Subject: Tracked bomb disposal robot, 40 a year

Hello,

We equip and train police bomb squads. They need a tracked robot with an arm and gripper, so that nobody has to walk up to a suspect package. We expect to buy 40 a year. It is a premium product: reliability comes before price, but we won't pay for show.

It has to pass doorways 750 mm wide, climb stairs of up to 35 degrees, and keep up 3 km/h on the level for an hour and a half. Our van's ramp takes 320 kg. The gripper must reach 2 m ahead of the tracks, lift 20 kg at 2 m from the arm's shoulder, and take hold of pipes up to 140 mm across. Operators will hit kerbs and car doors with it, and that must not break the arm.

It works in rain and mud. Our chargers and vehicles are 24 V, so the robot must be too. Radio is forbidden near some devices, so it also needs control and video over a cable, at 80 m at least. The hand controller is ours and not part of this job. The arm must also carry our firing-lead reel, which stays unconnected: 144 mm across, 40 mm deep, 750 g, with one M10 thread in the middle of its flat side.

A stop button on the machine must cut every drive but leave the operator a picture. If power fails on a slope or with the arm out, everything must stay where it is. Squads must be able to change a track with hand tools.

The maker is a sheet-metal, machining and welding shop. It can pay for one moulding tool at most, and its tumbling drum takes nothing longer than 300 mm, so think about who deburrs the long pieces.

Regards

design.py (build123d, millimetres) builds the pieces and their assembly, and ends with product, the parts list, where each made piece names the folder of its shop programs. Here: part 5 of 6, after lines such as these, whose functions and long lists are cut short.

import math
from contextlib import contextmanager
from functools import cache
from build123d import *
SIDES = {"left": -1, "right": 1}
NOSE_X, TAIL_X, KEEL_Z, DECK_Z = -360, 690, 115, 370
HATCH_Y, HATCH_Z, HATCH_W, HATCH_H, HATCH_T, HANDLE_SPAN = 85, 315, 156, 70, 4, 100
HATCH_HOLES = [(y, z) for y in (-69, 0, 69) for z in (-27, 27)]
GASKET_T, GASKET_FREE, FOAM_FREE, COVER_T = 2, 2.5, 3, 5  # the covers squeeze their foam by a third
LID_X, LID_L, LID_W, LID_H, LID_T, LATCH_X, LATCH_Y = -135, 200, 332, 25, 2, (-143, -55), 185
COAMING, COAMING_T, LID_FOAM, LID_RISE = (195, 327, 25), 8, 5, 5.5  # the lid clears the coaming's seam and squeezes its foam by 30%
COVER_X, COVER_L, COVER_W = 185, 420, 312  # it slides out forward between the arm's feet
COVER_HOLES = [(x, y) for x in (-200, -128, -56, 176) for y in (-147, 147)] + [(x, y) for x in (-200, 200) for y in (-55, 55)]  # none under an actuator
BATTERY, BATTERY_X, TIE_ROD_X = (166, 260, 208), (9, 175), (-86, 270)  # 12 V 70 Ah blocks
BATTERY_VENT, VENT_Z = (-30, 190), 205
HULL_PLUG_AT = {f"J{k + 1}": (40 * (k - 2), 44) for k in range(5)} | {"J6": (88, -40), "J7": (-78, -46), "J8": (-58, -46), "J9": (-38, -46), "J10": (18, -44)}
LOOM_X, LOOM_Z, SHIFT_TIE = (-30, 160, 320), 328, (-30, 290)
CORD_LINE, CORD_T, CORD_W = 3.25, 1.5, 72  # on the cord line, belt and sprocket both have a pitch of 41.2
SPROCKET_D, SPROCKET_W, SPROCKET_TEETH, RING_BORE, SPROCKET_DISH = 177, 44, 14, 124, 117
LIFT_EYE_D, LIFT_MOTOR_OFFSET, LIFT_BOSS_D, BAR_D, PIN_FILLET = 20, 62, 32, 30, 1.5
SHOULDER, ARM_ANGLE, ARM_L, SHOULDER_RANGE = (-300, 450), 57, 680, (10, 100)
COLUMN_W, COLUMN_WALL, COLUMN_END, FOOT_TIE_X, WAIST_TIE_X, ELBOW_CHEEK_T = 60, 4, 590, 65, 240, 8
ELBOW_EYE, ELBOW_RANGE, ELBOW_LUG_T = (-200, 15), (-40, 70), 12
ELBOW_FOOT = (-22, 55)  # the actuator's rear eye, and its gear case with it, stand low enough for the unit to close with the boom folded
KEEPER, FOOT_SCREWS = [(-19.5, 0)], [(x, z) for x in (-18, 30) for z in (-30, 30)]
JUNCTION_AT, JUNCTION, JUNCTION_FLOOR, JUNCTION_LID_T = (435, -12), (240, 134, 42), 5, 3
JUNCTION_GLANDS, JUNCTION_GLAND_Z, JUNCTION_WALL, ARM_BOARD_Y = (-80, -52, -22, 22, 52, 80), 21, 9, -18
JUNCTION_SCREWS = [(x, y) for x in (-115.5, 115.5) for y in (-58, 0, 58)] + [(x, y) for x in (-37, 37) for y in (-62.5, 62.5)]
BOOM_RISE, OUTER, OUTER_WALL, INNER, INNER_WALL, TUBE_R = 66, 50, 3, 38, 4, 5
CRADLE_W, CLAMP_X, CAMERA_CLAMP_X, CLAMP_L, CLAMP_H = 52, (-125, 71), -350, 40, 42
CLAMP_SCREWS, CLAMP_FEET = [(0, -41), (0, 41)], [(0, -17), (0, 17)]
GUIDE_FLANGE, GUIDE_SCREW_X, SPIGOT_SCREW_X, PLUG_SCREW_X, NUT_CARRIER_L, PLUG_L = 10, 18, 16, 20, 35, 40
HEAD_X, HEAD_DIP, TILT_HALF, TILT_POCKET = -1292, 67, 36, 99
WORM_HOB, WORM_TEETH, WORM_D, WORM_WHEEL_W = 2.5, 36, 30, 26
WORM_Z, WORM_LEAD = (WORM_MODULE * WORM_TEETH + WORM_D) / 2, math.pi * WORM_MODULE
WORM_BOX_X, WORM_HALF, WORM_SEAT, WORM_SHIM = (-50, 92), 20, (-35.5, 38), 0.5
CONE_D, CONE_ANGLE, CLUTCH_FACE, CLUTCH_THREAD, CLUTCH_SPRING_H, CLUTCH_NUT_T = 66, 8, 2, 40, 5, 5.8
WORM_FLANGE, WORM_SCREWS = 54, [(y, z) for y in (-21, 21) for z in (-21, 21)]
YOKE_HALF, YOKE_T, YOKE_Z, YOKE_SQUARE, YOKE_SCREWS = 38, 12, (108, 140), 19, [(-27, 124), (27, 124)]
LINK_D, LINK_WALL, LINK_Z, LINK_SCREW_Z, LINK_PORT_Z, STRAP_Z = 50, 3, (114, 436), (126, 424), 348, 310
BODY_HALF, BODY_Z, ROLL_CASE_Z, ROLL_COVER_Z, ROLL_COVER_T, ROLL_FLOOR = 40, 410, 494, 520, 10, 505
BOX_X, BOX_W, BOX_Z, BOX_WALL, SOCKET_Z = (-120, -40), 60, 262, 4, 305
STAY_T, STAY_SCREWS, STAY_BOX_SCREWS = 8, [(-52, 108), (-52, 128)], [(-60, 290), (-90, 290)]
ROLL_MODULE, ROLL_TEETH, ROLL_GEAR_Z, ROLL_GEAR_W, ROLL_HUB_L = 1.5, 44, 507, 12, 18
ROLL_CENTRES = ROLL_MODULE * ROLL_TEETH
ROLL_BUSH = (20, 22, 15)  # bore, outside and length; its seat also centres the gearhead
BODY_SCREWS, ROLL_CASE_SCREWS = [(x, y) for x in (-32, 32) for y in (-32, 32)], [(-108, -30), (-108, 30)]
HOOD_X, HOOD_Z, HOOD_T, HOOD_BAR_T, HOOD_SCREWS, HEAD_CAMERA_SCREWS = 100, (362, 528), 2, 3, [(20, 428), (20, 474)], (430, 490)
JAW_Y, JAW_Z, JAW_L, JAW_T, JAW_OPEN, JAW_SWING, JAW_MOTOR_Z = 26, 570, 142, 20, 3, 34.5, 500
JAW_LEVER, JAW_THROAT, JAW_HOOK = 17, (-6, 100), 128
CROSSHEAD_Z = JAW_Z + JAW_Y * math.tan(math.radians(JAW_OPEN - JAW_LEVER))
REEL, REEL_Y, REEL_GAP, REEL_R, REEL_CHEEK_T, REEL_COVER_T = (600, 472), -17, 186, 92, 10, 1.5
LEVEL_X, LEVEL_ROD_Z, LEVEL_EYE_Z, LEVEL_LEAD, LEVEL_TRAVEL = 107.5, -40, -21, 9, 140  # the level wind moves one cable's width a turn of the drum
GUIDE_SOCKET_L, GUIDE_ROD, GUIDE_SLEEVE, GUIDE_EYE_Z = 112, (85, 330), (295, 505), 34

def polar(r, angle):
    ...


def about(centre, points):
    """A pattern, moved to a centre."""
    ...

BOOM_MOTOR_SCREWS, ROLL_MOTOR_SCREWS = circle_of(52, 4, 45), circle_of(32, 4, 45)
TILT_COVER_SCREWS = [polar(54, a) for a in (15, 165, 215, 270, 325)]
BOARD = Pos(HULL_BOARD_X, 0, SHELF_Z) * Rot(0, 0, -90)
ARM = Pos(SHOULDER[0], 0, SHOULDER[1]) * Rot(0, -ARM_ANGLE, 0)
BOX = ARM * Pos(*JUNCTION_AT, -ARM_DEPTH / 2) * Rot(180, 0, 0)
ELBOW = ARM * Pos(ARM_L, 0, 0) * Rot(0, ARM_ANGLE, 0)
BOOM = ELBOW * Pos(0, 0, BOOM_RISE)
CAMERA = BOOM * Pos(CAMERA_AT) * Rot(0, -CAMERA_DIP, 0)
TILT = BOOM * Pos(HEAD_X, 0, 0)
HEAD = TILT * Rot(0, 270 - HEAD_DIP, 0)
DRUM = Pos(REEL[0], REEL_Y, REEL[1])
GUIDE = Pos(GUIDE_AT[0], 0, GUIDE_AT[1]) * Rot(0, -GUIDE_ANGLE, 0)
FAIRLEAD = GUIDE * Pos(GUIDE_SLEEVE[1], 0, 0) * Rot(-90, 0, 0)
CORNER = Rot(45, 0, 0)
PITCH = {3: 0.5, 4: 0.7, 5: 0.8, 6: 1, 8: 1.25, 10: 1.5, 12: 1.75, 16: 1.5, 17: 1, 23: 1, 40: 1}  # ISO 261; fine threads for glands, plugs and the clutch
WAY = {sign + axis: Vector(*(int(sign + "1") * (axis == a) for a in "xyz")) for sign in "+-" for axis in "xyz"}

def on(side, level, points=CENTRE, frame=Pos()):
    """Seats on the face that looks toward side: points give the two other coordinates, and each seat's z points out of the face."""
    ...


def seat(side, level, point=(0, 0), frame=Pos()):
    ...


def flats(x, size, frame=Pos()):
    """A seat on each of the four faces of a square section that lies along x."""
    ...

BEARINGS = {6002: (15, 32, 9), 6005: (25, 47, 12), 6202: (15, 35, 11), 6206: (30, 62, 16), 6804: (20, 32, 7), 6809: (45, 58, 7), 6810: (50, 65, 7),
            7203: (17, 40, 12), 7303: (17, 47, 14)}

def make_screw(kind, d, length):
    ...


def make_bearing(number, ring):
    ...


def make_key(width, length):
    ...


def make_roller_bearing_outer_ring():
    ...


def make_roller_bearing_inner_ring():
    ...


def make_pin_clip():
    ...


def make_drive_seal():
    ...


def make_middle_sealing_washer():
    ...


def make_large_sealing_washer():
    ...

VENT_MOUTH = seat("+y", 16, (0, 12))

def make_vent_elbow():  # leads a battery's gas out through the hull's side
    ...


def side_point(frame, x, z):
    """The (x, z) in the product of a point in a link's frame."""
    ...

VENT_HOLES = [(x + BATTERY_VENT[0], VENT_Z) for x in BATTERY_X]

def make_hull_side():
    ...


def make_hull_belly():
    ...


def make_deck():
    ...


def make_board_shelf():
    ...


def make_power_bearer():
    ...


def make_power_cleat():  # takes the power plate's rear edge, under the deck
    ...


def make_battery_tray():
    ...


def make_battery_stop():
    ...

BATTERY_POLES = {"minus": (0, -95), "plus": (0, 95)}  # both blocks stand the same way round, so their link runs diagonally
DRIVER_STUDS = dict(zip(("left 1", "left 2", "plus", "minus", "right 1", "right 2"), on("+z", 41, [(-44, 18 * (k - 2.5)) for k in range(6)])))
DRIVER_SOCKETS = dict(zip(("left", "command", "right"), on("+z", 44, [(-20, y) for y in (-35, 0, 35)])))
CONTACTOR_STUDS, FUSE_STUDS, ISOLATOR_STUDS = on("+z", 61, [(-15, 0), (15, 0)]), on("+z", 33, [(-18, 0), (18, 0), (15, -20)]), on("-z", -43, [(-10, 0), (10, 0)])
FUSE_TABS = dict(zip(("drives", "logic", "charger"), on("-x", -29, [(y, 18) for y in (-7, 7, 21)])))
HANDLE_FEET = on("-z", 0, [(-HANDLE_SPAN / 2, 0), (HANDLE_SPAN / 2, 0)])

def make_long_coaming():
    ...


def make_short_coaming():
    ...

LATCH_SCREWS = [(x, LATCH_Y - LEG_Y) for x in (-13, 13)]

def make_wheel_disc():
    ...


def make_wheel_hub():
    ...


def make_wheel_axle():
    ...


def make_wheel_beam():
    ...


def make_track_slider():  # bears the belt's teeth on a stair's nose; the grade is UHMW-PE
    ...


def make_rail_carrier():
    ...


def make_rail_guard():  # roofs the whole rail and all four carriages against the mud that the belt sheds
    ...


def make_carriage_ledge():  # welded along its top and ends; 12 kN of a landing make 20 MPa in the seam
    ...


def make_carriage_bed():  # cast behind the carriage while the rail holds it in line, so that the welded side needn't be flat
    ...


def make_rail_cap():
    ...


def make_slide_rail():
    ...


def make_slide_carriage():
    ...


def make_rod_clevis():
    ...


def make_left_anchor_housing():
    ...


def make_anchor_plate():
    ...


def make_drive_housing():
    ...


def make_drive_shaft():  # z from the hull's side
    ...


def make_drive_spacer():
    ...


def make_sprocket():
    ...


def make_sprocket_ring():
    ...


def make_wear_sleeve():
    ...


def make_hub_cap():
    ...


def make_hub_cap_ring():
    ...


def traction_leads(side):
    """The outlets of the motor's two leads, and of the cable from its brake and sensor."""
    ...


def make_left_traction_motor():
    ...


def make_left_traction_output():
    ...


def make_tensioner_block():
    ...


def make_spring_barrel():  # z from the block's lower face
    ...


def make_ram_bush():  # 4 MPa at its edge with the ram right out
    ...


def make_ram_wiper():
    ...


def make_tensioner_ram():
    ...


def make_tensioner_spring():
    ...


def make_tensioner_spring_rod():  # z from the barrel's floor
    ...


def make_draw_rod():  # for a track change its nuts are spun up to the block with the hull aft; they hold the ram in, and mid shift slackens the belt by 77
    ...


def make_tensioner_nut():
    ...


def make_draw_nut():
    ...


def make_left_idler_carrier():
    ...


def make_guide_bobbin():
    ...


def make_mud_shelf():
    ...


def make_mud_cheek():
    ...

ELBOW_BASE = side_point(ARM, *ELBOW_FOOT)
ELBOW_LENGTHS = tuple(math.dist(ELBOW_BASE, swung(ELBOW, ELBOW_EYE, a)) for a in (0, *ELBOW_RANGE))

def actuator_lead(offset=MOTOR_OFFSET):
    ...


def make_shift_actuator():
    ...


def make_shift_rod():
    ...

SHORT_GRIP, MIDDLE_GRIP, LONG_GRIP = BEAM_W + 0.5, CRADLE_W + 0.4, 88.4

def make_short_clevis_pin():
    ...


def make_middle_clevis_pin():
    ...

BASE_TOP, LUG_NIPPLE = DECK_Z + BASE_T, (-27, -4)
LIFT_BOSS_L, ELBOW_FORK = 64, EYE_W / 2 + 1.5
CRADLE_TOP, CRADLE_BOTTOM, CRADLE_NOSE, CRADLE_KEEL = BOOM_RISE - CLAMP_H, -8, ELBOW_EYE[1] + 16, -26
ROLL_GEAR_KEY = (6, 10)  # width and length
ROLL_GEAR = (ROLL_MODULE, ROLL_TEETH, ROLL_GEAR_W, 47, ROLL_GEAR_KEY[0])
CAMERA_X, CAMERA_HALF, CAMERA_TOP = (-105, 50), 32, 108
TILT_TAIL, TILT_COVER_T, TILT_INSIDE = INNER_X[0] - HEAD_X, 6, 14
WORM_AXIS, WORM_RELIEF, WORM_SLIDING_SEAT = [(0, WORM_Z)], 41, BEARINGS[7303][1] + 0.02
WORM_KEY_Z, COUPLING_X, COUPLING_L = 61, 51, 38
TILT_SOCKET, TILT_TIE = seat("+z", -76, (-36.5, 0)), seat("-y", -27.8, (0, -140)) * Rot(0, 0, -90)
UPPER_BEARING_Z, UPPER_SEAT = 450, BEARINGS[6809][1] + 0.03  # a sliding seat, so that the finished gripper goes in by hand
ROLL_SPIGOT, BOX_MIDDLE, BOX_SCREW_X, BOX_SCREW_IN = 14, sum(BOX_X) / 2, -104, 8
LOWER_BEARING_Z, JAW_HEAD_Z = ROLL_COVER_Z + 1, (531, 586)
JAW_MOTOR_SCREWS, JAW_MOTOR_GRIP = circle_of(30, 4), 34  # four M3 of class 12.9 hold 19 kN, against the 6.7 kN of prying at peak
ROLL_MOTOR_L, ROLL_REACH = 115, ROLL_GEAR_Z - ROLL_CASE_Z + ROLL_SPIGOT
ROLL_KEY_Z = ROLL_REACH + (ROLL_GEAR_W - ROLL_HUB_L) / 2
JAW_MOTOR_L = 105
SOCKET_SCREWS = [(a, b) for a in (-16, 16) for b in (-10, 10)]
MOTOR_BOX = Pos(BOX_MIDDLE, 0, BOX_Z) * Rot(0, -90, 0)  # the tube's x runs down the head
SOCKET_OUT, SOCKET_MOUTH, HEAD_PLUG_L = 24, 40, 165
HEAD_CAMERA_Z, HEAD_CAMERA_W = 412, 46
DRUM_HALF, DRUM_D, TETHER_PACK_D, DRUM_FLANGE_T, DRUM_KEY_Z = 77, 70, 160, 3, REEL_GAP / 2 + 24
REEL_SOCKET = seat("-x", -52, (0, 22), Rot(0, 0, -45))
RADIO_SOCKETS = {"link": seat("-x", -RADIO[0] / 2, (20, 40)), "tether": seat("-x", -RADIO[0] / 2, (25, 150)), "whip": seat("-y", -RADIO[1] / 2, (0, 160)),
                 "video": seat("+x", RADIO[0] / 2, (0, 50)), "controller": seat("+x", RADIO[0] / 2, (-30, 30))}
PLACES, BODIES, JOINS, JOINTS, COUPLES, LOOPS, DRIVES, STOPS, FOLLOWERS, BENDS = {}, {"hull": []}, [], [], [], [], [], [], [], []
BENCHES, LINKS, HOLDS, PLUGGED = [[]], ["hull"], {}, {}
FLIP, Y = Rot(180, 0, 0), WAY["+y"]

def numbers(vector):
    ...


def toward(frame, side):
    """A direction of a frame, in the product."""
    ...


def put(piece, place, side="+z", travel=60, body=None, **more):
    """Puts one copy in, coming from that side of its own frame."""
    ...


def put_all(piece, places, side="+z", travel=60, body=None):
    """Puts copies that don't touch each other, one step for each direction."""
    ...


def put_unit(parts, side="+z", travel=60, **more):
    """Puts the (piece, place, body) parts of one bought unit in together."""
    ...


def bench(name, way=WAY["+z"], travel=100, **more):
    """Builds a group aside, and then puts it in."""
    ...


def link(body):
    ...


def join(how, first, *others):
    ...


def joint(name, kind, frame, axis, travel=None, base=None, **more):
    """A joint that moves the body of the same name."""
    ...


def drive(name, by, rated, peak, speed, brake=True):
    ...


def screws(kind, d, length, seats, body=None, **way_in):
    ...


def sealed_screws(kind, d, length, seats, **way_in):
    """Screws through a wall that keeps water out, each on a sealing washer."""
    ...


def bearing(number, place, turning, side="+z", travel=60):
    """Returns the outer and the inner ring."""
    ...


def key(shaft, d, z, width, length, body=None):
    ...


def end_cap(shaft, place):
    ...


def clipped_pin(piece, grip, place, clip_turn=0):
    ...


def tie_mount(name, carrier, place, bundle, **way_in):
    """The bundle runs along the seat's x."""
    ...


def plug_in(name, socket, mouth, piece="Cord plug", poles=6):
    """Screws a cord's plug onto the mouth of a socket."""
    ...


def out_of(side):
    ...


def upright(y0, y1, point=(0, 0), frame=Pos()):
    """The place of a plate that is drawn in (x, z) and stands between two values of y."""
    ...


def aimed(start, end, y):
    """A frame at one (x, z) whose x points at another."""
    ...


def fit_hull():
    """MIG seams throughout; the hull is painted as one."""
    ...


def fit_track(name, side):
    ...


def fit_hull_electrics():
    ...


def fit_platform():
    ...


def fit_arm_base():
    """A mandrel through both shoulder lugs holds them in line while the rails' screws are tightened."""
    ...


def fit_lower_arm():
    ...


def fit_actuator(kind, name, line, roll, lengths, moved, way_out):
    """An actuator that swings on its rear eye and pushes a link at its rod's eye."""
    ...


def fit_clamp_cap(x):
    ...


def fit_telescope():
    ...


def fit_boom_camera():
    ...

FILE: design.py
def fit_boom():
    with link("shoulder"):
        boom = joint("elbow", "hinge", ELBOW, Y, ELBOW_RANGE)
        with link(boom), bench("cradle"):
            join("press", put("Boom cradle", ELBOW), *put_all("Elbow bush", on("+y", CRADLE_W / 2, frame=ELBOW) + on("-y", -CRADLE_W / 2, frame=ELBOW)))
            put("Grease nipple", seat("-z", CRADLE_KEEL, frame=ELBOW), travel=10)
            saddles = put_all("Clamp saddle", [BOOM * Pos(x, 0, 0) * FLIP for x in CLAMP_X], "-z")
            screws("Cap", 8, 35, on("-z", CRADLE_BOTTOM + 8, [spot for x in CLAMP_X for spot in about((x, 0), CLAMP_FEET)], ELBOW))
        head = seat("-y", COLUMN_W / 2 + ELBOW_CHEEK_T, (ARM_L, 0), ARM)
        pin = put("Elbow pin", head, "-z", 90)
        screws("Button", 5, 10, on("-z", -4, KEEPER, head))
        end_cap(pin, seat("-y", -COLUMN_W / 2 - ELBOW_CHEEK_T, frame=ELBOW))
        line = aimed(ELBOW_BASE, side_point(ELBOW, *ELBOW_EYE), 0)
        actuator = fit_actuator("Elbow", "elbow", line, 90, ELBOW_LENGTHS, boom, toward(line, "+z") * 120)
        drive(boom, actuator, 950, 1190, 4.5)  # on the shortest lever, 79 folded right in; on longer ones the controller limits the current to this peak
        clipped_pin("Middle clevis pin", MIDDLE_GRIP, seat("+y", -ELBOW_FORK - ELBOW_LUG_T, ELBOW_FOOT, ARM))
    with link(boom):
        clipped_pin("Middle clevis pin", MIDDLE_GRIP, seat("+y", -CRADLE_W / 2, ELBOW_EYE, ELBOW))
        with bench("boom"):
            outer = fit_telescope()
        join("clamp", outer, *saddles, *(fit_clamp_cap(x) for x in CLAMP_X), *fit_boom_camera())
        tie_mount("camera tie", outer, BOOM * Rot(45, 0, 0) * Pos(CAMERA_CLAMP_X + 110, 0, OUTER / 2) * Rot(0, 0, -40), 7)


def fit_tilt_drive():
    near, far = seat("-y", 0, frame=TILT), seat("+y", 0, frame=TILT)
    axis = TILT * Pos(0, 0, WORM_Z) * Rot(0, 90, 0)
    head, turning = joint("tilt", "hinge", TILT, Y, [HEAD_DIP - 90, HEAD_DIP + 90]), joint("worm", "hinge", axis, WAY["+x"])
    floor = TILT_INSIDE + BEARINGS[6005][2]
    with bench("tilt drive", WAY["-x"]):
        housing = put("Tilt housing", TILT)
        back = bearing(7203, axis * Pos(0, 0, WORM_SEAT[1]), turning, "-z", 120)
        far_rings = bearing(6005, far * Pos(0, 0, TILT_INSIDE), head, "-z")
        with link(head), bench("worm wheel", -Y):
            shaft = put("Tilt shaft", near)
            for angle in (0, 180):
                key(near * Rot(0, 0, angle), 25, 0, 8, 25)
            with bench("slip clutch", -Y, 70):
                hub, wheel = put("Clutch hub", near), put("Worm wheel", near)
                put("Clutch spring", near * Pos(0, 0, CLUTCH_FACE))
                join("glue", hub, put("Clutch nut", near * Pos(0, 0, CLUTCH_FACE + CLUTCH_SPRING_H)))  # strong threadlocker
            put_all("Worm wheel shim", [end * Pos(0, 0, WORM_WHEEL_W / 2) for end in (near, far)])
        with bench("tilt cover", -Y):
            cover = put("Tilt cover", near)
            near_rings = bearing(6005, near * Pos(0, 0, TILT_INSIDE), head, "-z")
        screws("Countersunk", 4, 12, on("-y", -TILT_HALF, TILT_COVER_SCREWS, TILT))
        seals = put_all("Tilt seal", [end * Pos(0, 0, TILT_HALF - 7) for end in (near, far)])
        put_all("Seal sleeve", [end * Pos(0, 0, floor) for end in (near, far)], body=head)
        with link(turning), bench("worm", WAY["-x"], 140, lead=WORM_LEAD, at=numbers(axis.position)):
            worm = put("Worm", axis)
            key(axis, 12, WORM_KEY_Z, 4, 14)
        front = bearing(7303, axis * Pos(0, 0, WORM_BOX_X[0] + WORM_SHIM), turning, "-z")  # face to face with the rear one; each takes the 6.6 kN of thrust one way
        put("Worm shim", axis * Pos(0, 0, WORM_BOX_X[0]), "-z")
        cap = seat("-x", WORM_BOX_X[0], WORM_AXIS[0], TILT)
        put("Worm cap", cap)
        screws("Cap", 5, 16, on("+z", 8, WORM_SCREWS, cap))
        put("Worm coupling", axis * Pos(0, 0, COUPLING_X), body=turning)
        flange = seat("-x", WORM_BOX_X[1], WORM_AXIS[0], TILT)
        with bench("tilt motor", WAY["+x"], 130):
            motor = put_unit([("Tilt motor", flange, None), ("Tilt motor shaft", flange * Rot(0, 0, 90), turning)])
            key(flange * Rot(0, 0, 90), 12, 12, 4, 14, turning)
        screws("Cap", 5, 16, on("-z", -8, WORM_SCREWS, flange), travel=200)
    screws("Countersunk", 5, 12, flats(TILT_TAIL + PLUG_SCREW_X, INNER, TILT * CORNER))
    join("press", housing, back[0], front[0], far_rings[0], seals[1])
    join("press", cover, near_rings[0], seals[0])
    join("press", shaft, near_rings[1], far_rings[1])
    join("press", worm, back[1], front[1])
    COUPLES.append({"follows": turning, "drive": head, "ratio": -WORM_TEETH, "between": [worm, wheel]})
    drive(head, motor, 230, 300, 8, False)  # the worm locks itself, and the clutch slips at the peak; after a slip the head is levelled by camera and its encoder zeroed
    plug_in("tilt", motor[0], flange * TILT_SOCKET)
    tie_mount("tilt tie", motor[0], flange * TILT_TIE, 7)


def fit_gripper():
    at = lambda z, x=0: HEAD * Pos(x, 0, z)
    roll = joint("wrist roll", "hinge", at(JAW_Z), toward(HEAD, "+z"), [-180, 180])
    with link(roll):
        grip = JAW_Z + JAW_Y * math.tan(math.radians(-JAW_LEVER)), JAW_Z + JAW_Y * math.tan(math.radians(JAW_SWING - JAW_LEVER))
        slide = joint("crosshead", "slide", at(CROSSHEAD_Z), toward(HEAD, "+z"), [round(z - CROSSHEAD_Z, 3) for z in grip])
        turning = joint("grip", "hinge", at(JAW_MOTOR_Z), toward(HEAD, "-z"), [round((z - CROSSHEAD_Z) * 360 / PITCH[10], 1) for z in grip])
        spindle = put("Roll spindle", at(JAW_Z))
        motor = put_unit([("Jaw motor", at(JAW_MOTOR_Z), None), ("Jaw screw", at(JAW_MOTOR_Z), turning)], "-z", 120)
        screws("Cap", 3, 40, on("+z", JAW_MOTOR_Z + JAW_MOTOR_GRIP, JAW_MOTOR_SCREWS, HEAD), travel=100)
        with link(slide), bench("pinned crosshead", toward(HEAD, "+z")):
            crosshead, pin = put("Crosshead", at(CROSSHEAD_Z)), put("Crosshead pin", seat("+x", -10, frame=at(CROSSHEAD_Z)))
            join("press", crosshead, pin)
        for name, side in SIDES.items():
            pivot = seat("+x", 0, (JAW_Y, JAW_Z), HEAD * Rot(0, 0, 90 - 90 * side)) * Rot(0, 0, -JAW_OPEN)
            jaw = joint(f"{name} jaw", "hinge", pivot, toward(pivot, "-z"), [-JAW_OPEN, JAW_SWING - JAW_OPEN])
            fork = toward(pivot * Rot(0, 0, JAW_LEVER), "+x")
            finger = put("Jaw", pivot, body=jaw, path=[numbers(fork * 70)])
            join("press", spindle, put("Jaw pin", pivot * Pos(0, 0, -20)))
            FOLLOWERS.append({"joint": jaw, "between": [finger, pin], "pushed": True})
    cover = put("Roll cover", at(ROLL_COVER_Z), "-z", 150)
    lower = bearing(6810, at(LOWER_BEARING_Z), roll, "-z", 150)
    with link(roll):
        put("Roll shim", at(ROLL_GEAR_Z + ROLL_GEAR_W), "-z", 150)
        key(HEAD, ROLL_GEAR[3], ROLL_GEAR_Z + ROLL_GEAR_W / 2, *ROLL_GEAR_KEY)
        gear = put("Roll gear", at(ROLL_GEAR_Z), "-z", 150)
        put("Roll spacer", at(UPPER_BEARING_Z + BEARINGS[6809][2]), "-z", 130)
    upper = bearing(6809, at(UPPER_BEARING_Z), roll, "-z", 80)
    put("Spindle circlip", at(UPPER_BEARING_Z - 1.5), "-z", body=roll)
    join("press", spindle, lower[1], upper[1])
    join("press", cover, lower[0])
    COUPLES.append({"follows": slide, "drive": turning, "ratio": PITCH[10] / 360, "between": [crosshead, motor[1]]})
    drive(turning, motor, 4.5, 6, 250, False)  # 5 kN in the spindle, which locks itself, and 600 N between the jaws
    return gear


def fit_head():
    at = lambda z, x=0: HEAD * Pos(x, 0, z)
    down = toward(HEAD, "+z")
    with bench("head", down):
        body, tube = put("Gripper body", at(BODY_Z)), put("Link tube", at(LINK_Z[0]), "-z")
        join("tie", put("Orange strap", at(STRAP_Z), in_place="wound"), tube)  # it closes on itself by hook and loop
        join("glue", tube, body, put("Yoke block", at(YOKE_Z[0]), "-z"))  # retaining compound, with dog screws
        screws("Set", 6, 16, [seat(way, side * (BODY_HALF - 2), (0, z), HEAD) for z in LINK_SCREW_Z for way, side in (("+x", 1), ("-x", -1))])
        face = at(ROLL_CASE_Z - ROLL_SPIGOT, -ROLL_CENTRES)
        shaft, turning = face * Rot(0, 0, 180 / ROLL_TEETH), joint("roll motor", "hinge", face, down)
        with bench("roll case", down, 150):
            join("press", put("Roll case", at(ROLL_CASE_Z)), put("Roll pinion bush", at(ROLL_FLOOR - ROLL_BUSH[2], -ROLL_CENTRES)))
            with bench("keyed roll motor", -down, 60):
                motor = put_unit([("Roll motor", face, None), ("Roll motor shaft", shaft, turning)])
                key(shaft, 12, ROLL_KEY_Z, 4, 25, turning)
            screws("Countersunk", 4, 30, on("+z", ROLL_FLOOR, about((-ROLL_CENTRES, 0), ROLL_MOTOR_SCREWS), HEAD))
            with link(turning):
                pinion = put("Roll pinion", shaft * Pos(0, 0, ROLL_REACH))
                put("Roll pinion washer", shaft * Pos(0, 0, ROLL_REACH + ROLL_GEAR_W))
                screws("Button", 4, 10, [shaft * Pos(0, 0, ROLL_REACH + ROLL_GEAR_W + 2)])
        with bench("gripper", down, 150):
            gear = fit_gripper()
        screws("Cap", 5, 45, on("+z", ROLL_COVER_Z + ROLL_COVER_T, BODY_SCREWS, HEAD))
        screws("Cap", 5, 20, on("+z", ROLL_COVER_Z + ROLL_COVER_T, ROLL_CASE_SCREWS, HEAD))
        box = put("Motor box", HEAD * MOTOR_BOX, "-x", 140)
        way_in = [numbers(toward(HEAD, "-x") * 28), numbers(down * -110)]
        join("press", put("Sleeve grommet", seat("-x", BOX_X[1] - BOX_WALL, (0, LINK_PORT_Z), HEAD), path=way_in), box, tube)
        join("press", put("Grommet", seat("+x", LINK_D / 2, (0, LINK_PORT_Z), HEAD), travel=10), tube)
        put("Motor box cap", at(BOX_Z), "-z", 30)
        ends = [(BOX_SCREW_X, BOX_Z + BOX_SCREW_IN), (BOX_SCREW_X, ROLL_CASE_Z - BOX_SCREW_IN)]
        screws("Button", 5, 12, on("+y", BOX_W / 2, ends, HEAD) + on("-y", -BOX_W / 2, ends, HEAD))
        put("Head socket", HEAD_SOCKET)
        screws("Button", 3, 6, on("+z", 3, SOCKET_SCREWS, HEAD_SOCKET))
        put("Head stay", upright(-YOKE_HALF, -BOX_W / 2, frame=HEAD))
        screws("Button", 4, 12, on("-y", -YOKE_HALF, STAY_BOX_SCREWS, HEAD))
        with bench("head camera", toward(HEAD, "+x")):
            put("Head camera hood", at(HOOD_Z[0]))
            put("Head camera", at(HEAD_CAMERA_Z, HOOD_X - HOOD_T - HEAD_CAMERA_W / 2), "-x", 100)
            screws("Button", 5, 10, on("+x", HOOD_X, [(0, z) for z in HEAD_CAMERA_SCREWS], HEAD))
        screws("Button", 5, 10, on("+y", BODY_HALF + HOOD_T, HOOD_SCREWS, HEAD))
        put("Hood bar", seat("-y", -BODY_HALF - HOOD_T, frame=HEAD))
        screws("Button", 5, 12, on("-y", -BODY_HALF - HOOD_T - HOOD_BAR_T, HOOD_SCREWS, HEAD))
    for side in SIDES.values():
        outside = side * (YOKE_HALF + YOKE_T)
        put("Yoke cheek", upright(side * YOKE_HALF, outside, frame=HEAD), "+z" if side < 0 else "-z")
        screws("Button", 8, 25, on(out_of(side), outside, YOKE_SCREWS, HEAD))
        end_cap("Tilt shaft-1", seat(out_of(side), outside, frame=HEAD))
    screws("Button", 6, 20, on("-y", -YOKE_HALF - YOKE_T, STAY_SCREWS, HEAD))
    put("Head plug", HEAD_PLUG, travel=20)
    COUPLES.append({"follows": turning, "drive": "wrist roll", "ratio": -1, "between": [pinion, gear]})
    drive("wrist roll", motor, 20, 40, 36, False)


HEAD_SOCKET = seat("-x", BOX_X[0], (0, SOCKET_Z), HEAD)
HEAD_PLUG = seat("+y", SOCKET_MOUTH, (0, SOCKET_OUT), HEAD_SOCKET)


def fit_covers():
    with link("shoulder"):
        rim = BOX * Pos(0, 0, JUNCTION[2])
        way_in = [numbers(toward(rim, "+z") * 6), numbers(toward(rim, "+y") * 10), numbers(toward(rim, "+z") * 40)]
        put("Junction gasket", rim, path=way_in)
        put("Junction lid", rim * Pos(0, 0, GASKET_T), path=way_in)
        screws("Button", 4, 12, on("+z", GASKET_T + JUNCTION_LID_T, JUNCTION_SCREWS, rim))
    join("glue", put("Lid gasket", Pos(LID_X, 0, DECK_Z + COAMING[2]), travel=30), *(f"{bar} coaming-{k}" for bar in ("Long", "Short") for k in (1, 2)))
    put("Electronics lid", Pos(LID_X, 0, DECK_Z + LID_RISE), travel=29)
    for side in SIDES.values():
        latches = [Pos(x, side * LATCH_Y, BASE_TOP) * Rot(0, 0, 90 + 90 * side) for x in LATCH_X]
        put_all("Lid latch", latches, travel=30)
        screws("Button", 4, 10, [place for latch in latches for place in on("+z", 2, LATCH_SCREWS, latch)])
    over_lid = [[0, 0, 36], [-780, 0, 0]]
    put("Deck cover gasket", Pos(COVER_X, 0, DECK_Z), path=over_lid)
    put("Deck cover", Pos(COVER_X, 0, DECK_Z + GASKET_T), path=over_lid)
    for place in on("+z", DECK_Z + GASKET_T + COVER_T, about((COVER_X, 0), COVER_HOLES)):
        screws("Button", 5, 16, [place], travel=120)
    for name, side in SIDES.items():
        opening = seat("-x", NOSE_X, (side * HATCH_Y, HATCH_Z))
        hatch = opening * Pos(0, 0, GASKET_T)
        put("Hatch gasket", opening)
        with bench(f"{name} hatch", WAY["-x"]):
            put("Nose hatch", hatch)
            put("Hatch handle", hatch * Pos(0, 0, HATCH_T))
            sealed_screws("Button", 4, 12, [hatch * foot for foot in HANDLE_FEET])
        screws("Button", 5, 12, on("+z", HATCH_T, HATCH_HOLES, hatch))


# ---------------------------------------------------------------- Wiring

def axis_pins(axis, signals=None):
    """A motor's two leads, and the supply and two signals of its encoder, or of its potentiometer and end switches; absolute encoders share the pair ENC."""
    return ["+5V", f"{signals or axis}_A", f"{signals or axis}_B", f"{axis}_M1", "GND", f"{axis}_M2"]


TRUNK_PINS = ["+24V", "BUS_A", "BUS_B", "VIDEO", "VIDEO_RETURN", "VDRIVE", "VDRIVE", "GND", "GND"]
HEAD_PINS = ["+24V", "VIDEO_HEAD", "+5V", "ENC_A", "ENC_B", "VIDEO_RETURN", "ROLL_M1", "GND", "ROLL_M2", "GND", "JAW_M1", "JAW_M2"]
HULL_PLUGS = {"J1": axis_pins("SHIFT_R"), "J2": axis_pins("LIFT_R"), "J3": axis_pins("REEL"), "J4": axis_pins("LIFT_L"), "J5": axis_pins("SHIFT_L"),
              "J6": TRUNK_PINS, "J7": ["+24V", "GND", "VIDEO", "LINK_A", "LINK_B", "VIDEO_RETURN"], "J8": ["+24V", "GND", "BUS_A", "BUS_B"],
              "J9": ["+24V", "STOP", "STOP", "COIL", "+24V"], "J10": ["GND", "VHULL"]}
ARM_PLUGS = {"J1": TRUNK_PINS, "J2": axis_pins("ELBOW"), "J3": HEAD_PINS, "J4": ["+24V", "GND", "VIDEO_BOOM", "BUS_A", "BUS_B", "VIDEO_RETURN"],
             "J5": axis_pins("BOOM", "ENC"), "J6": axis_pins("TILT", "ENC")}
COLOURS = ["red", "white", "yellow", "brown", "black", "blue", "green", "grey", "violet", "orange", "pink", "white-black"]
HARNESSES, CORDS, SLEEVE_L = [], [], 36


def end(piece, by, local, side="+z", copy=1, **more):
    """A wire's end at a seat of a bought unit; the wire leaves toward that side of the seat."""
    place = PLACES[piece][copy - 1] * local
    row = toward(place, "+z" if by.startswith("ring") else "+x")
    return {"on": f"{piece}-{copy}", "by": by, "at": numbers(place.position), "out": numbers(toward(place, side)), "row": numbers(row), **more}


def plug(board, ref):
    return {"board": f"{board} board-1", "ref": ref, "fitted_in_place": True, "keyed": "marker sleeve"}


def coil_start(body, hold, distance, lean=Vector()):
    """Where a retractile cord's straight tail, so far past its tie, goes on uncut into the coil; lean bends it aside."""
    at = beyond(hold, distance) + lean
    return {"by": "open", "body": body, "at": numbers(at), "out": numbers((beyond(hold, 0) - at - lean).normalized())}


def beyond(hold, distance):
    """A point on the line of a gland or tie."""
    return Vector(HOLDS[hold]["at"]) + Vector(HOLDS[hold]["along"]) * distance


def cable(kind, d, start, stop, nets, amps=0.5, heavy="", supply=""):
    """A cable whose cores join like pins; amps flow in its motor or drive cores. supply: a larger size for the +24V core, to suit its fuse."""
    loaded = lambda net: net[-3:] in ("_M1", "_M2") or "VDRIVE" in nets and net in ("VDRIVE", "GND")
    load = lambda net: amps if loaded(net) else 1 if net in ("+24V", "GND") and "+24V" in nets else 0.05
    size = lambda net: supply if net == "+24V" else heavy * loaded(net)
    cores = [[net, str(k), str(k), f"{colour} {size(net)}".strip(), load(net)] for k, (net, colour) in enumerate(zip(nets, COLOURS), 1)]
    return {"kind": kind, "d": d, "from": start, "to": stop, "cores": cores}

def harness(name, ends, runs, after="Head plug-1", holds=None, **conductors):
    runs = [run if isinstance(run, dict) else {"via": run} for run in runs]
    runs = [run | {"via": [numbers(stop) if isinstance(stop, (Vector, tuple)) else stop for stop in run["via"]]} for run in runs]
    named = {stop for run in runs for stop in run["via"] if isinstance(stop, str)}
    HARNESSES.append({"name": name, "after": after, "ends": ends, "holds": {k: v for k, v in HOLDS.items() if k in named} | (holds or {}), "runs": runs, **conductors})


def lead(name, start, stop, way, kind, d, nets=None, **more):
    """One cable between two ends; a yellow sleeve marks the stretch before a coil."""
    whole = cable(kind, d, "a", "b", nets, more.pop("amps", 0.5), more.pop("heavy", "")) if nets else {"kind": kind, "d": d, "from": "a", "to": "b", "amps": 0.1}
    runs = [["a", *way, "b"]]
    if stop["by"] == "open":
        runs = [runs[0][:-2], {"via": runs[0][-3:], "cover": "yellow shrink"}]
    harness(name, {"a": start, "b": stop}, runs, cables=[whole], **more)


def coil(d, turns, stretch, *line):
    """Points along a coil that hangs on a line; its last turn is drawn out stretch times as far as its first."""
    centre, count, points = Edge.make_spline([Vector(p) for p in line]), 4 * turns, []
    for k in range(count + 1):
        share = (k / count + (stretch - 1) * (k / count) ** 4 / 4) / (1 + (stretch - 1) / 4)
        pitch = centre.length / turns * (1 + (stretch - 1) * (k / count) ** 3) / (1 + (stretch - 1) / 4)
        across = Plane(centre.position_at(share), centre.tangent_at(share).cross(Y), centre.tangent_at(share))
        way = across.from_local_coords((*polar(math.pi * d, 90 * k + 90), pitch)) - across.origin
        points.append((across.from_local_coords(polar(d / 2, 90 * k)), way.normalized()))
    return points


def cord(d, *stretches, finish="black rubber"):
    """A cord that is bought heat-set in coils, or wound on the reel; each stretch is a body and the points that go with it."""
    through = [[body, *map(numbers, point if len(tuple(point)) == 2 else [point])] for body, *points in stretches for point in points]
    CORDS.append({"d": d, "finish": finish, "through": through})


def wire_power():
    pole = lambda copy, sign, side, stack=0: end("Battery", "ring M6", seat("+z", BATTERY[2] + stack, BATTERY_POLES[sign]), side, copy)
    stud = lambda piece, place, side, stack=0: end(piece, "ring M6", place * Pos(0, 0, stack), side)
    for name, net, start, stop, way in (
            ("Battery link", "12V", pole(1, "plus", "+x"), pole(2, "minus", "+y"), [290, (85, 88, 340), (150, 45, 346), (170, 0, 348)]),
            ("Battery plus", "BATTERY", pole(2, "plus", "+x"), stud("Isolator", ISOLATOR_STUDS[0], "-x"), [275, (290, 92, 335), (380, 85, 312)]),
            ("Isolator link", "ISOLATED", stud("Isolator", ISOLATOR_STUDS[1], "+y"), stud("Fuse block", FUSE_STUDS[1], "+y"), [270, (470, 45, 309), (400, 50, 280), (362, 78, 231), (366, 84, 186)]),
            ("Fuse link", "FUSED", stud("Fuse block", FUSE_STUDS[0], "-y"), stud("Contactor", CONTACTOR_STUDS[0], "+y"), [82]),
            ("Contactor link", "TRACTION", stud("Contactor", CONTACTOR_STUDS[1], "+x"), stud("Traction driver", DRIVER_STUDS["plus"], "-x"), [89]),
            ("Branch link", "TRACTION", stud("Contactor", CONTACTOR_STUDS[1], "+y", 2.5), stud("Fuse block", FUSE_STUDS[2], "-y"), [65]),
            ("Battery minus", "GND", pole(1, "minus", "+x"), stud("Traction driver", DRIVER_STUDS["minus"], "-x"), [550, (95, -108, 338), (175, -122, 338), (262, -96, 338), (335, -24, 280), (395, 9, 201)])):
        run = {"via": ["a", *way, "b"]} | ({"cover": "sleeve"} if name == "Battery link" else {})  # the link has no fuse, and crosses the battery strap
        harness(name, {"a": start, "b": stop}, [run], wires=[[net, "a.1", "b.1", f"25 mm2 {'black' if net == 'GND' else 'red'} silicone", 28 if name == "Branch link" else 120]])
    tab = lambda name: end("Fuse block", "spade 6.3", FUSE_TABS[name])
    harness("Board feed", {"board": plug("Hull", "J10"), "minus": pole(1, "minus", "+y", 2.5), "drives": tab("drives"), "charger": tab("charger"), "socket": end("Charging socket", "lead", seat("-z", -28))},
            [["board", 325, (-190, -15, 320), (-110, 26, 346), (-40, 22, 348), "strap"], ["minus", 125, (12, -35, 346), "strap"], ["strap", 305, (168, 12, 359), (250, 26, 348), "fork"],
             ["fork", 134, (286, 38, 181), "drives"], ["fork", 149, (286, 64, 181), "charger"], ["strap", 490, (170, -10, 359), (250, -24, 350), (330, -35, 335), (440, -55, 315), "socket"]],
            holds={"fork": {"tie": "Tie rod-2", "at": [280, 5, 260], "along": [0, 0, -1]}},
            wires=[["VHULL", "drives.1", "board.2", "AWG12 red silicone", 28], ["GND", "minus.1", "board.1", "AWG12 black silicone", 28],
                   ["CHARGE", "socket.1", "charger.1", "AWG14 red silicone", 10], ["GND", "socket.2", "minus.1", "AWG14 black silicone", 10]])
    for k, (x, _) in enumerate(VENT_HOLES, 1):
        ends = {"a": end("Battery", "fitting", seat("-y", -BATTERY[1] / 2, BATTERY_VENT), copy=k), "b": end("Vent elbow", "fitting", VENT_MOUTH, copy=k)}
        harness(f"Battery vent {k}", ends, [["a", 120, (x, -164, 285), "b"]], "Tie rod nut-1", cables=[{"kind": "PU hose 6x4", "d": 6, "from": "a", "to": "b"}])


def wire_side(name, side):
    """The traction motor's leads, and the loom that runs aft along this side of the hull."""
    motor, outlets = f"{name.capitalize()} traction motor", traction_leads(side)
    at = lambda x, y, z: (x, side * y, z)
    studs = {f"stud {k}": end("Traction driver", "ring M6", DRIVER_STUDS[f"{name} {k}"], "-x") for k in (1, 2)}
    harness(f"{motor} leads", {"motor": end(motor, "lead", outlets[0], pitch=9), **studs}, [["motor", 104 if abs(stud["at"][1]) > 36 else 120, (408, stud["at"][1] + side * 15, 214), key] for key, stud in studs.items()], "Tie rod nut-1",
            wires=[[f"{name.upper()}_TRACK_{k}", f"motor.{k}", f"stud {k}.1", f"16 mm2 {colour} silicone", 60] for k, colour in ((1, "brown"), (2, "blue"))])
    lead(f"{motor} brake", end(motor, "lead", outlets[1]), end("Traction driver", "Micro-Fit 2x3", DRIVER_SOCKETS[name], keyed="marker sleeve"), [102, at(475, 48, 232)],
         "6x0.25 cable", 5.4, ["BRAKE", "BRAKE_RETURN", "SENSOR_5V", "SENSOR_0V", "SPEED_A", "SPEED_B"], after="Tie rod nut-1")
    (shift, lift), copy = (("J5", "J4"), 1) if side < 0 else (("J1", "J2"), 2)
    first, second, third = (f"{name} tie {k}" for k in (1, 2, 3))
    lead(f"{name.capitalize()} shift lead", plug("Hull", shift), end("Shift actuator", "lead", actuator_lead(), copy=copy),
         [195, at(-120, 105, 305), at(-100, 160, 296), f"{name} shift tie", 180, at(40, 165, 294), at(85, 172, 300), f"{name} shift gland", 325, at(125, 272, 302), at(310, 285, 322)],
         "6x0.75 robot cable", 7.6, HULL_PLUGS[shift], amps=6.5, after="@platform")
    ends = {"lift": end("Shoulder actuator", "lead", actuator_lead(LIFT_MOTOR_OFFSET), copy=copy)}
    runs = [[first, 196, second], [second, 165, third],
            [third, 155, at(395, 152, 325), f"{name} lift gland"], [f"{name} lift gland", 275, at(398, 128, 462), at(330, 98, 488), at(280, 105, 474), "lift"]]
    cables = [cable("6x0.34 robot cable", 7.6, lift, "lift", HULL_PLUGS[lift], 8.3, "AWG16")]
    wires, holds = [], {}
    if side < 0:
        ends |= {"reel": end("Reel motor", "M17 6", REEL_SOCKET, fitted_in_place=True), "arm": plug("Arm", "J1")}
        runs += [[third, 185, (365, -165, 318), (402, -120, 322), "reel gland"], ["reel gland", 285, (416, -108, 490), (446, -108, 560), (490, -122, 572), "reel"],
                 [third, 330, (360, -160, 305), (420, -40, 295), (460, 0, 320), "trunk gland"],
                 ["trunk gland", 1010, (478, 15, 480), (505, 10, 580), (485, -70, 640), (363, -180, 669), (252, -250, 710), (114, -260, 741), (-55, -190, 750), "box gland 1"], ["box gland 1", 45, "arm"]]
        cables += [cable("6x0.5 cable", 7, "J3", "reel", HULL_PLUGS["J3"], 3), cable("9x0.14 robot cable, video and bus in screened pairs", 8.2, "J6", "arm", TRUNK_PINS, 9, "1.5 mm2", "0.25 mm2")]
    else:
        ends |= {"radio": end("Radio unit", "M12 8", RADIO_SOCKETS["link"], fitted_in_place=True), "driver": end("Traction driver", "Micro-Fit 2x2", DRIVER_SOCKETS["command"], fitted_in_place=True),
                 "stop": end("Stop button", "solder", seat("-z", -40), pitch=8), "coil": end("Contactor", "solder", seat("-x", -28, (0, 40)), pitch=6), "logic": end("Fuse block", "spade 6.3", FUSE_TABS["logic"], fitted_in_place=True)}
        ends["lift"]["after"] = ends["lift"]["on"]
        holds = {"drop": {"at": [345, 62, 285], "along": [0, -1, 0]}}
        runs += [[third, 185, (365, 165, 318), (402, 120, 322), "radio gland"], ["radio gland", 295, (440, 118, 432), (520, 128, 425), (590, 165, 416), "radio"],
                 [third, 170, (440, 172, 315), "stop"], [third, 160, (350, 150, 305), "drop"], ["drop", 210, (400, 20, 270), (470, 0, 225), "driver"],
                 ["drop", 190, (305, -20, 226), (305, -48, 184), "coil"], ["drop", 170, (305, 48, 240), (292, 52, 171), "logic"]]
        cables += [cable("6x0.34 cable in screened pairs", 7, "J7", "radio", HULL_PLUGS["J7"]), cable("4x0.34 screened cable", 5.2, "J8", "driver", HULL_PLUGS["J8"])]
        wires = [[net, f"J9.{k}", far, f"AWG20 {colour}", amps] for k, (net, (far, colour, amps)) in enumerate(zip(HULL_PLUGS["J9"], (
            ("stop.1", "red", 0.2), ("stop.2", "yellow", 0.2), ("coil.1", "yellow", 0.2), ("coil.2", "blue", 0.2), ("logic.1", "red", 2.5))), 1)]
    for ref in [c["from"] for c in cables] + ["J9"] * bool(wires):
        x, y, _ = (BOARD * Pos(HULL_PLUG_AT[ref])).position
        ends[ref] = plug("Hull", ref)
        run = [ref, PLUG_TAILS[ref], (x, y + side * 22, 318), at(min(x + 50, -95), 172, LOOM_Z), first]
        runs.append({"via": run, "cover": "braid"} if ref == "J9" else run)
    harness(f"{name.capitalize()} loom", ends, runs, "@head" if side < 0 else "@platform", holds, cables=cables, wires=wires)


PLUG_TAILS = {"J2": 250, "J3": 290, "J4": 250, "J6": 270, "J7": 295, "J8": 310, "J9": 330}
TETHER_PINS = ["TETHER_A", "TETHER_B", "TETHER_VIDEO", "TETHER_SCREEN"]


def wire_platform():
    radio = lambda name, by: end("Radio unit", by, RADIO_SOCKETS[name], keyed="marker sleeve", fitted_in_place=True)
    lead("Tether lead", end("Slip ring", "lead", seat("+z", 40)), radio("tether", "M12 4"), [125, (597, 152, 478), (597, 174, 508)], "4x0.14 cable", 4, TETHER_PINS)
    # The tether's inner end is led out through the hub's journal and given its plug before the drum is wound; flange, pulley and bearing pass over it
    ends = {"a": end("Slip ring rotor", "JST GH 4", seat("-z", -14), fitted_in_place=True), "b": end("Tether", "lead", seat("-x", DRUM_D / 2, (0, 14)), pitch=1.2)}
    stowed = [(DRUM * Pos(x, y, 0)).position for x, y in ((-4, 65), (-4, 38), (0, 31), (4, 38), (4, 55))]
    harness("Drum lead", ends, [["a", 120, *stowed, "b"]], "Tether-1", wires=[[net, f"a.{k}", f"b.{k}", f"AWG28 {COLOURS[k]} PTFE", 0.1] for k, net in enumerate(TETHER_PINS, 1)])
    lead("Whip lead", radio("whip", "BNC"), end("Whip aerial", "lead", seat("-z", -10)), [400, (725, 20, 535), (742, -50, 490), (738, -105, 440), (718, -140, 421), (716, -160, 421), (716, -184, 450)], "coax", 2.8)
    lead("Video lead", radio("video", "BNC"), end("Video aerial", "lead", seat("-z", 0)), [425, (812, 150, 450), (779, 150, 520), (778, 150, 560)], "coax", 2.8)
    eyes = [(frame * Pos(x, 0, GUIDE_EYE_Z)).position for frame, x in ((GUIDE, 118), (GUIDE, 158), (FAIRLEAD, -18), (FAIRLEAD, 30))]
    level = [(REEL[0] + LEVEL_X + x, 0, REEL[1] + LEVEL_EYE_Z) for x in (-12, 12)]
    cord(4.5, ("hull", (REEL[0] + 54, 0, REEL[1] - 62)), ("level guide", *level), ("hull", *eyes), finish="#3c4430 rubber")


def wire_arm():
    """Each retractile cord is one cable with a plug at both ends."""
    arm = lambda x, y, z: (ARM * Pos(x, y, z)).position
    tip = lambda x, y, z: (TILT * Pos(x, y, z)).position
    motor_cord = {"kind": "6x0.25 hybrid robot cable, motor cores twisted, bus in a screened twisted pair", "d": 7, "amps": 5, "heavy": "AWG16"}
    lead("Elbow lead", plug("Arm", "J2") | {"amps": 13}, end("Elbow actuator", "lead", actuator_lead()),  # Mini-Fit Plus HCS contacts
         [45, "box gland 2", 465, arm(360, -138, -55), arm(240, -135, -45), arm(150, -140, -8), arm(85, -150, 48)], "6x0.34 robot cable", 7.6, ARM_PLUGS["J2"], amps=10, heavy="AWG16")
    for ref, socket, copy, amps in (("J3", "Head cord socket", 1, 2), ("J4", "Cord socket", 1, 0), ("J5", "Cord socket", 2, 5), ("J6", "Cord socket", 3, 5)):
        wires = [[net, f"a.{k}", f"b.{k}", f"AWG{18 if '_M' in net and amps > 2 else 24} {COLOURS[k - 1]} PTFE", amps if "_M" in net else 0.5] for k, net in enumerate(ARM_PLUGS[ref], 1)]
        harness(f"Socket wires {ref}", {"a": plug("Arm", ref), "b": end(socket, "lead", seat("-z", -JUNCTION_WALL), copy=copy, pitch=1.2)}, [["a", 28 if amps > 2 else 32, "b"]], wires=wires)

    start, mouth = coil_start("shoulder", "brace tie", 3 - SLEEVE_L, toward(ARM, "+z") * 9 - Y * 8), HEAD_PLUG * Pos(0, 0, HEAD_PLUG_L)
    lead("Head tail", PLUGGED["box J3"], start, [265, arm(422, -178, -25), arm(462, -160, 22), arm(462, -100, 34), "brace tie", SLEEVE_L],
         "12x0.25 robot cable, video and bus in screened pairs", 7, HEAD_PINS, amps=2)
    turns = coil(60, 20, 3.4, (-205, -75, 790), (-350, -50, 700), (-500, -30, 635), (-660, -15, 660), (-850, 0, 782), (-1000, 0, 935))
    cord(7, ("shoulder", (start["at"], -Vector(start["out"])), arm(335, -92, 64), *turns[:4]), ("elbow", *turns[4:68]), ("telescope", *turns[68:]),
         ("tilt", (-1050, 0, 1008), (-1100, 0, 992), (mouth.position, toward(mouth, "-z"))))

    stop = coil_start("elbow", "camera tie", SLEEVE_L)
    lead("Camera tail", PLUGGED["camera"], stop, [155, (-222, -55, 1155), "camera tie", SLEEVE_L], "6x0.25 cable in screened pairs", 7, ARM_PLUGS["J4"])
    turns = coil(38, 54, 1.1, (92, -165, 909), (100, -190, 817), (56, -210, 740), (-25, -218, 712), (-95, -212, 760), (-124, -185, 842), (-133, -155, 938))
    cord(7, ("shoulder", (PLUGGED["box J4"]["at"], -Y), (-2, -168, 835), (28, -150, 930), (62, -140, 982), (84, -150, 950), *turns),
         ("elbow", (-134, -138, 987), (-120, -92, 1040), (stop["at"], stop["out"])))

    stop = coil_start("elbow", "telescope tie", SLEEVE_L)
    lead("Telescope tail", PLUGGED["telescope"], stop, [44, "telescope tie", SLEEVE_L], nets=ARM_PLUGS["J5"], **motor_cord)
    turns = coil(38, 11, 1.6, (35, -98, 925), (22, -84, 1003), (19, -74, 1083), (9, -48, 1135))
    cord(7, ("shoulder", (PLUGGED["box J5"]["at"], -Y), (22, -160, 868), *turns[:20]), ("elbow", *turns[20:], (-10, 0, 1162), (-18, 56, 1146), (stop["at"], stop["out"])))

    start, stop = coil_start("shoulder", "cheek tie", -SLEEVE_L), coil_start("telescope", "tilt tie", SLEEVE_L)
    lead("Tilt tail", PLUGGED["box J6"], start, [320, arm(545, -168, -46), arm(578, -120, -46), arm(575, 10, -46), "cheek tie", SLEEVE_L], nets=ARM_PLUGS["J6"], **motor_cord)
    lead("Tilt loop", PLUGGED["tilt"], stop, [300, tip(88, -44, 66), tip(68, -44, 98), tip(100, -28, 124), tip(175, -6, 102), "tilt tie", SLEEVE_L],
         nets=ARM_PLUGS["J6"], **motor_cord)
    turns = coil(36, 48, 5, (-62, 78, 945), (-160, 75, 897), (-280, 72, 877), (-420, 72, 892), (-600, 72, 955), (-790, 72, 1062))
    cord(7, ("shoulder", start["at"], *turns[:4]), ("elbow", *turns[4:212]), ("telescope", *turns[212:], (-858, 55, 1122), (-895, 20, 1170), (stop["at"], stop["out"])))

    outlet = lambda place: end("Boom camera", "lead", place)
    near = lambda *point: (CAMERA * Pos(point)).position
    lead("Lamp lead", end("Boom lamp", "lead", seat("-x", -35, (0, 15))), outlet(seat("+x", CAMERA_X[1], (-12, 60))), [180, near(-5, -58, 18), near(60, -52, 46), near(76, -26, 58)], "2x0.25 cable", 3.8, ["LAMP", "GND"])
    lead("Finder lead", end("Range finder", "lead", seat("+x", 40, (-46, 88))), outlet(seat("+z", CAMERA_TOP + 8, (20, 0))),
         [165, near(76, -40, 110), near(55, -15, 150)], "4x0.25 cable", 4.2, ["+24V", "GND", "BUS_A", "BUS_B"])


def wire_head():
    """Each unit's own wires are drawn through the motor box and soldered to a row of the socket's cups."""
    at = lambda x, y, z: (HEAD * Pos(x, y, z)).position
    for unit, length, nets, row, way in (
            ("Roll motor", ROLL_MOTOR_L, axis_pins("ROLL", "ENC"), -4, [135, at(-95, 10, 300), at(-70, 18, 290), at(-58, 8, 312), at(-66, 0, 340)]),
            ("Jaw motor", JAW_MOTOR_L, axis_pins("JAW", "ENC"), 0, [215, at(-95, -6, 298), at(-78, -18, 306), at(-80, -12, 335), at(-50, 3, 345), at(-22, 3, LINK_PORT_Z), at(-2, 0, 368)]),
            ("Head camera", 0, ["+24V", "VIDEO_HEAD", "VIDEO_RETURN", "GND"], 4, [300, at(-95, 8, 314), at(-90, 20, 335), at(-70, 12, 348), at(-50, -3, 346), at(25, 0, LINK_PORT_Z), at(68, 0, 370)])):
        ends = {"socket": end("Head socket", "solder", seat("-z", 0, (0, row)), pitch=2.2), "unit": end(unit, "lead", seat("-z", -length), pitch=1.5)}
        wires = [[net, f"socket.{HEAD_PINS.index(net) + 1}", f"unit.{k}", f"AWG{24 if '_M' in net or '+24V' in nets else 28} {COLOURS[k - 1]} PTFE", 2 if "_M" in net else 0.1] for k, net in enumerate(nets, 1)]
        harness(f"{unit} wires", ends, [["socket", *way, "unit"]], "Motor box cap-1", wires=wires)


# Supply: two 12 V 70 Ah batteries in series. The front one's minus is GND, its plus is linked to the rear one's minus,
# and the rear one's plus, at 24 V, goes through the isolator to the fuse block.
#   TRACTION  24 V, slow 125 A fuse (it bears 160 A for two minutes), 25 mm2, contactor: traction driver -> both traction motors on 16 mm2
#             (15 A each on the level, 60 A on stairs, limited to 80 A), their brakes and speed sensors
#   VHULL     24 V, 30 A branch behind the contactor: the hull board's bridges and the trunk, which the controller keeps to 28 A in all
#   VDRIVE    24 V, from VHULL through a 20 A fuse and two cores each way of the trunk: the arm board's bridges, 18 A in all (the elbow's peak and one more axis)
#   +24V      24 V, 3 A branch: both boards' logic, radio, cameras, lamp, range finder; stop button -> contactor coil -> Q1 of the hull board
#   +5V       a 1 A converter on each board: controller, encoders, potentiometers and end switches
#   Hull board, one fused bridge each: shift J1 J5 (8 A), shoulder J2 J4 (10 A), reel J3 (4 A); trunk J6, radio J7, traction driver J8, stop circuit J9
#   Arm board, one fused bridge each: elbow J2 (12 A); roll and jaws (3 A each) with the head camera J3; boom camera J4; telescope J5 and tilt J6 (7 A)
#   Video runs in screened pairs with a return of its own, which carries no motor current, to the radio's isolated input.
#   The encoders' RS-485 runs in a screened twisted pair in each cord, with the screens on the plugs' shells. Its slew-limited transceiver
#   (115 kbit/s, edges of 0.4 us) bears the three stubs, whose longest, 6 m, echoes after 0.06 us.
#   The stop button drops the contactor, which cuts every drive.
def wire():
    wire_power()
    for name, side in SIDES.items():
        wire_side(name, side)
    wire_platform()
    wire_arm()
    wire_head()


def driven(turns):
    """The travel of the robot, its sprockets and its reel after so many turns of the sprockets."""
    travel = round(turns * math.pi * (SPROCKET_D + 2 * CORD_LINE))
    return {"roll": travel, "reel": round(-travel * 360 / (math.pi * TETHER_PACK_D)), **{f"{name} sprocket": -360 * turns for name in SIDES}}


def assemble():
    fit_hull()
    for name, side in SIDES.items():
        fit_track(name, side)
    fit_hull_electrics()
    fit_platform()
    fit_arm_base()
    fit_lower_arm()
    fit_boom()
    with link("telescope"):
        fit_tilt_drive()
    with link("tilt"):
        fit_head()
    fit_covers()
    wire()


if __name__ == "__main__":
    assemble()
    assembly = Compound(children=[
        *[place * make_hull_belly() for place in PLACES["Hull belly"]],  # Hull belly
        *[place * make_battery_tray() for place in PLACES["Battery tray"]],  # Battery tray
        *[place * make_power_bearer() for place in PLACES["Power bearer"]],  # Power bearer
        *[place * make_power_cleat() for place in PLACES["Power cleat"]],  # Power cleat
        *[place * make_battery_stop() for place in PLACES["Battery stop"]],  # Battery stop
        *[place * make_hull_side() for place in PLACES["Hull side"]],  # Hull side
        *[place * make_carriage_ledge() for place in PLACES["Carriage ledge"]],  # Carriage ledge
        *[place * make_board_shelf() for place in PLACES["Board shelf"]],  # Board shelf
        *[place * make_deck() for place in PLACES["Deck"]],  # Deck
        *[place * make_long_coaming() for place in PLACES["Long coaming"]],  # Long coaming
        *[place * make_short_coaming() for place in PLACES["Short coaming"]],  # Short coaming
        *[place * make_vent_elbow() for place in PLACES["Vent elbow"]],  # Vent elbow
        *[place * make_large_sealing_washer() for place in PLACES["Large sealing washer"]],  # Large sealing washer
        *[place * make_screw("Button", 10, 12) for place in PLACES["Button screw M10x12"]],  # Button screw M10x12
        *[place * make_wheel_beam() for place in PLACES["Wheel beam"]],  # Wheel beam
        *[place * make_bearing(6202, "outer") for place in PLACES["Bearing 6202 outer ring"]],  # Bearing 6202 outer ring
        *[place * make_bearing(6202, "inner") for place in PLACES["Bearing 6202 inner ring"]],  # Bearing 6202 inner ring
        *[place * make_wheel_axle() for place in PLACES["Wheel axle"]],  # Wheel axle
        *[place * make_wheel_disc() for place in PLACES["Wheel disc"]],  # Wheel disc
        *[place * make_wheel_hub() for place in PLACES["Wheel hub"]],  # Wheel hub
        *[place * make_screw("Button", 8, 20) for place in PLACES["Button screw M8x20"]],  # Button screw M8x20
        *[place * make_track_slider() for place in PLACES["Track slider"]],  # Track slider
        *[place * make_screw("Countersunk", 5, 16) for place in PLACES["Countersunk screw M5x16"]],  # Countersunk screw M5x16
        *[place * make_rail_carrier() for place in PLACES["Rail carrier"]],  # Rail carrier
        *[place * make_screw("Countersunk", 8, 25) for place in PLACES["Countersunk screw M8x25"]],  # Countersunk screw M8x25
        *[place * make_slide_rail() for place in PLACES["Slide rail"]],  # Slide rail
        *[place * make_slide_carriage() for place in PLACES["Slide carriage"]],  # Slide carriage
        *[place * make_screw("Cap", 5, 16) for place in PLACES["Cap screw M5x16"]],  # Cap screw M5x16
        *[place * make_rail_cap() for place in PLACES["Rail cap"]],  # Rail cap
        *[place * make_rail_guard() for place in PLACES["Rail guard"]],  # Rail guard
        *[place * make_screw("Button", 4, 8) for place in PLACES["Button screw M4x8"]],  # Button screw M4x8
        *[place * make_rod_clevis() for place in PLACES["Rod clevis"]],  # Rod clevis
        *[place * make_screw("Button", 8, 25) for place in PLACES["Button screw M8x25"]],  # Button screw M8x25
        *[place * make_carriage_bed() for place in PLACES["Carriage bed"]],  # Carriage bed
        *[place * make_middle_sealing_washer() for place in PLACES["Middle sealing washer"]],  # Middle sealing washer
        *[place * make_shift_actuator() for place in PLACES["Shift actuator"]],  # Shift actuator
        *[place * make_shift_rod() for place in PLACES["Shift rod"]],  # Shift rod
        *[place * make_left_anchor_housing() for place in PLACES["Left anchor housing"]],  # Left anchor housing
        *[place * make_screw("Cap", 10, 25) for place in PLACES["Cap screw M10x25"]],  # Cap screw M10x25
        *[place * make_middle_clevis_pin() for place in PLACES["Middle clevis pin"]],  # Middle clevis pin
        *[place * make_anchor_plate() for place in PLACES["Anchor plate"]],  # Anchor plate
        *[place * make_screw("Button", 5, 16) for place in PLACES["Button screw M5x16"]],  # Button screw M5x16
        *[place * make_short_clevis_pin() for place in PLACES["Short clevis pin"]],  # Short clevis pin
        *[place * make_pin_clip() for place in PLACES["Pin clip"]],  # Pin clip
        *[place * make_tensioner_block() for place in PLACES["Tensioner block"]],  # Tensioner block
        *[place * make_spring_barrel() for place in PLACES["Spring barrel"]],  # Spring barrel
        *[place * make_ram_bush() for place in PLACES["Ram bush"]],  # Ram bush
        *[place * make_ram_wiper() for place in PLACES["Ram wiper"]],  # Ram wiper
        *[place * make_left_idler_carrier() for place in PLACES["Left idler carrier"]],  # Left idler carrier
        *[place * make_tensioner_ram() for place in PLACES["Tensioner ram"]],  # Tensioner ram
        *[place * make_tensioner_spring() for place in PLACES["Tensioner spring"]],  # Tensioner spring
        *[place * make_tensioner_spring_rod() for place in PLACES["Tensioner spring rod"]],  # Tensioner spring rod
        *[place * make_draw_rod() for place in PLACES["Draw rod"]],  # Draw rod
        *[place * make_tensioner_nut() for place in PLACES["Tensioner nut"]],  # Tensioner nut
        *[place * make_draw_nut() for place in PLACES["Draw nut"]],  # Draw nut
        *[place * make_guide_bobbin() for place in PLACES["Guide bobbin"]],  # Guide bobbin
        *[place * make_mud_shelf() for place in PLACES["Mud shelf"]],  # Mud shelf
        *[place * make_screw("Button", 6, 20) for place in PLACES["Button screw M6x20"]],  # Button screw M6x20
        *[place * make_mud_cheek() for place in PLACES["Mud cheek"]],  # Mud cheek
        *[place * make_screw("Button", 4, 10) for place in PLACES["Button screw M4x10"]],  # Button screw M4x10
        *[place * make_drive_housing() for place in PLACES["Drive housing"]],  # Drive housing
        *[place * make_bearing(6206, "outer") for place in PLACES["Bearing 6206 outer ring"]],  # Bearing 6206 outer ring
        *[place * make_bearing(6206, "inner") for place in PLACES["Bearing 6206 inner ring"]],  # Bearing 6206 inner ring
        *[place * make_drive_shaft() for place in PLACES["Drive shaft"]],  # Drive shaft
        *[place * make_drive_spacer() for place in PLACES["Drive spacer"]],  # Drive spacer
        *[place * make_roller_bearing_outer_ring() for place in PLACES["Roller bearing outer ring"]],  # Roller bearing outer ring
        *[place * make_roller_bearing_inner_ring() for place in PLACES["Roller bearing inner ring"]],  # Roller bearing inner ring
        *[place * make_drive_seal() for place in PLACES["Drive seal"]],  # Drive seal
        *[place * make_key(8, 45) for place in PLACES["Key 8x45"]],  # Key 8x45
        *[place * make_left_traction_motor() for place in PLACES["Left traction motor"]],  # Left traction motor
        *[place * make_left_traction_output() for place in PLACES["Left traction output"]],  # Left traction output
        *[place * make_screw("Cap", 8, 30) for place in PLACES["Cap screw M8x30"]],  # Cap screw M8x30
        *[place * make_sprocket() for place in PLACES["Sprocket"]],  # Sprocket
        *[place * make_wear_sleeve() for place in PLACES["Wear sleeve"]],  # Wear sleeve
        *[place * make_sprocket_ring() for place in PLACES["Sprocket ring"]],  # Sprocket ring
        *[place * make_screw("Countersunk", 5, 25) for place in PLACES["Countersunk screw M5x25"]],  # Countersunk screw M5x25
        *[place * make_hub_cap() for place in PLACES["Hub cap"]],  # Hub cap
        *[place * make_hub_cap_ring() for place in PLACES["Hub cap ring"]],  # Hub cap ring
        *[place * make_screw("Button", 10, 25) for place in PLACES["Button screw M10x25"]],  # Button screw M10x25
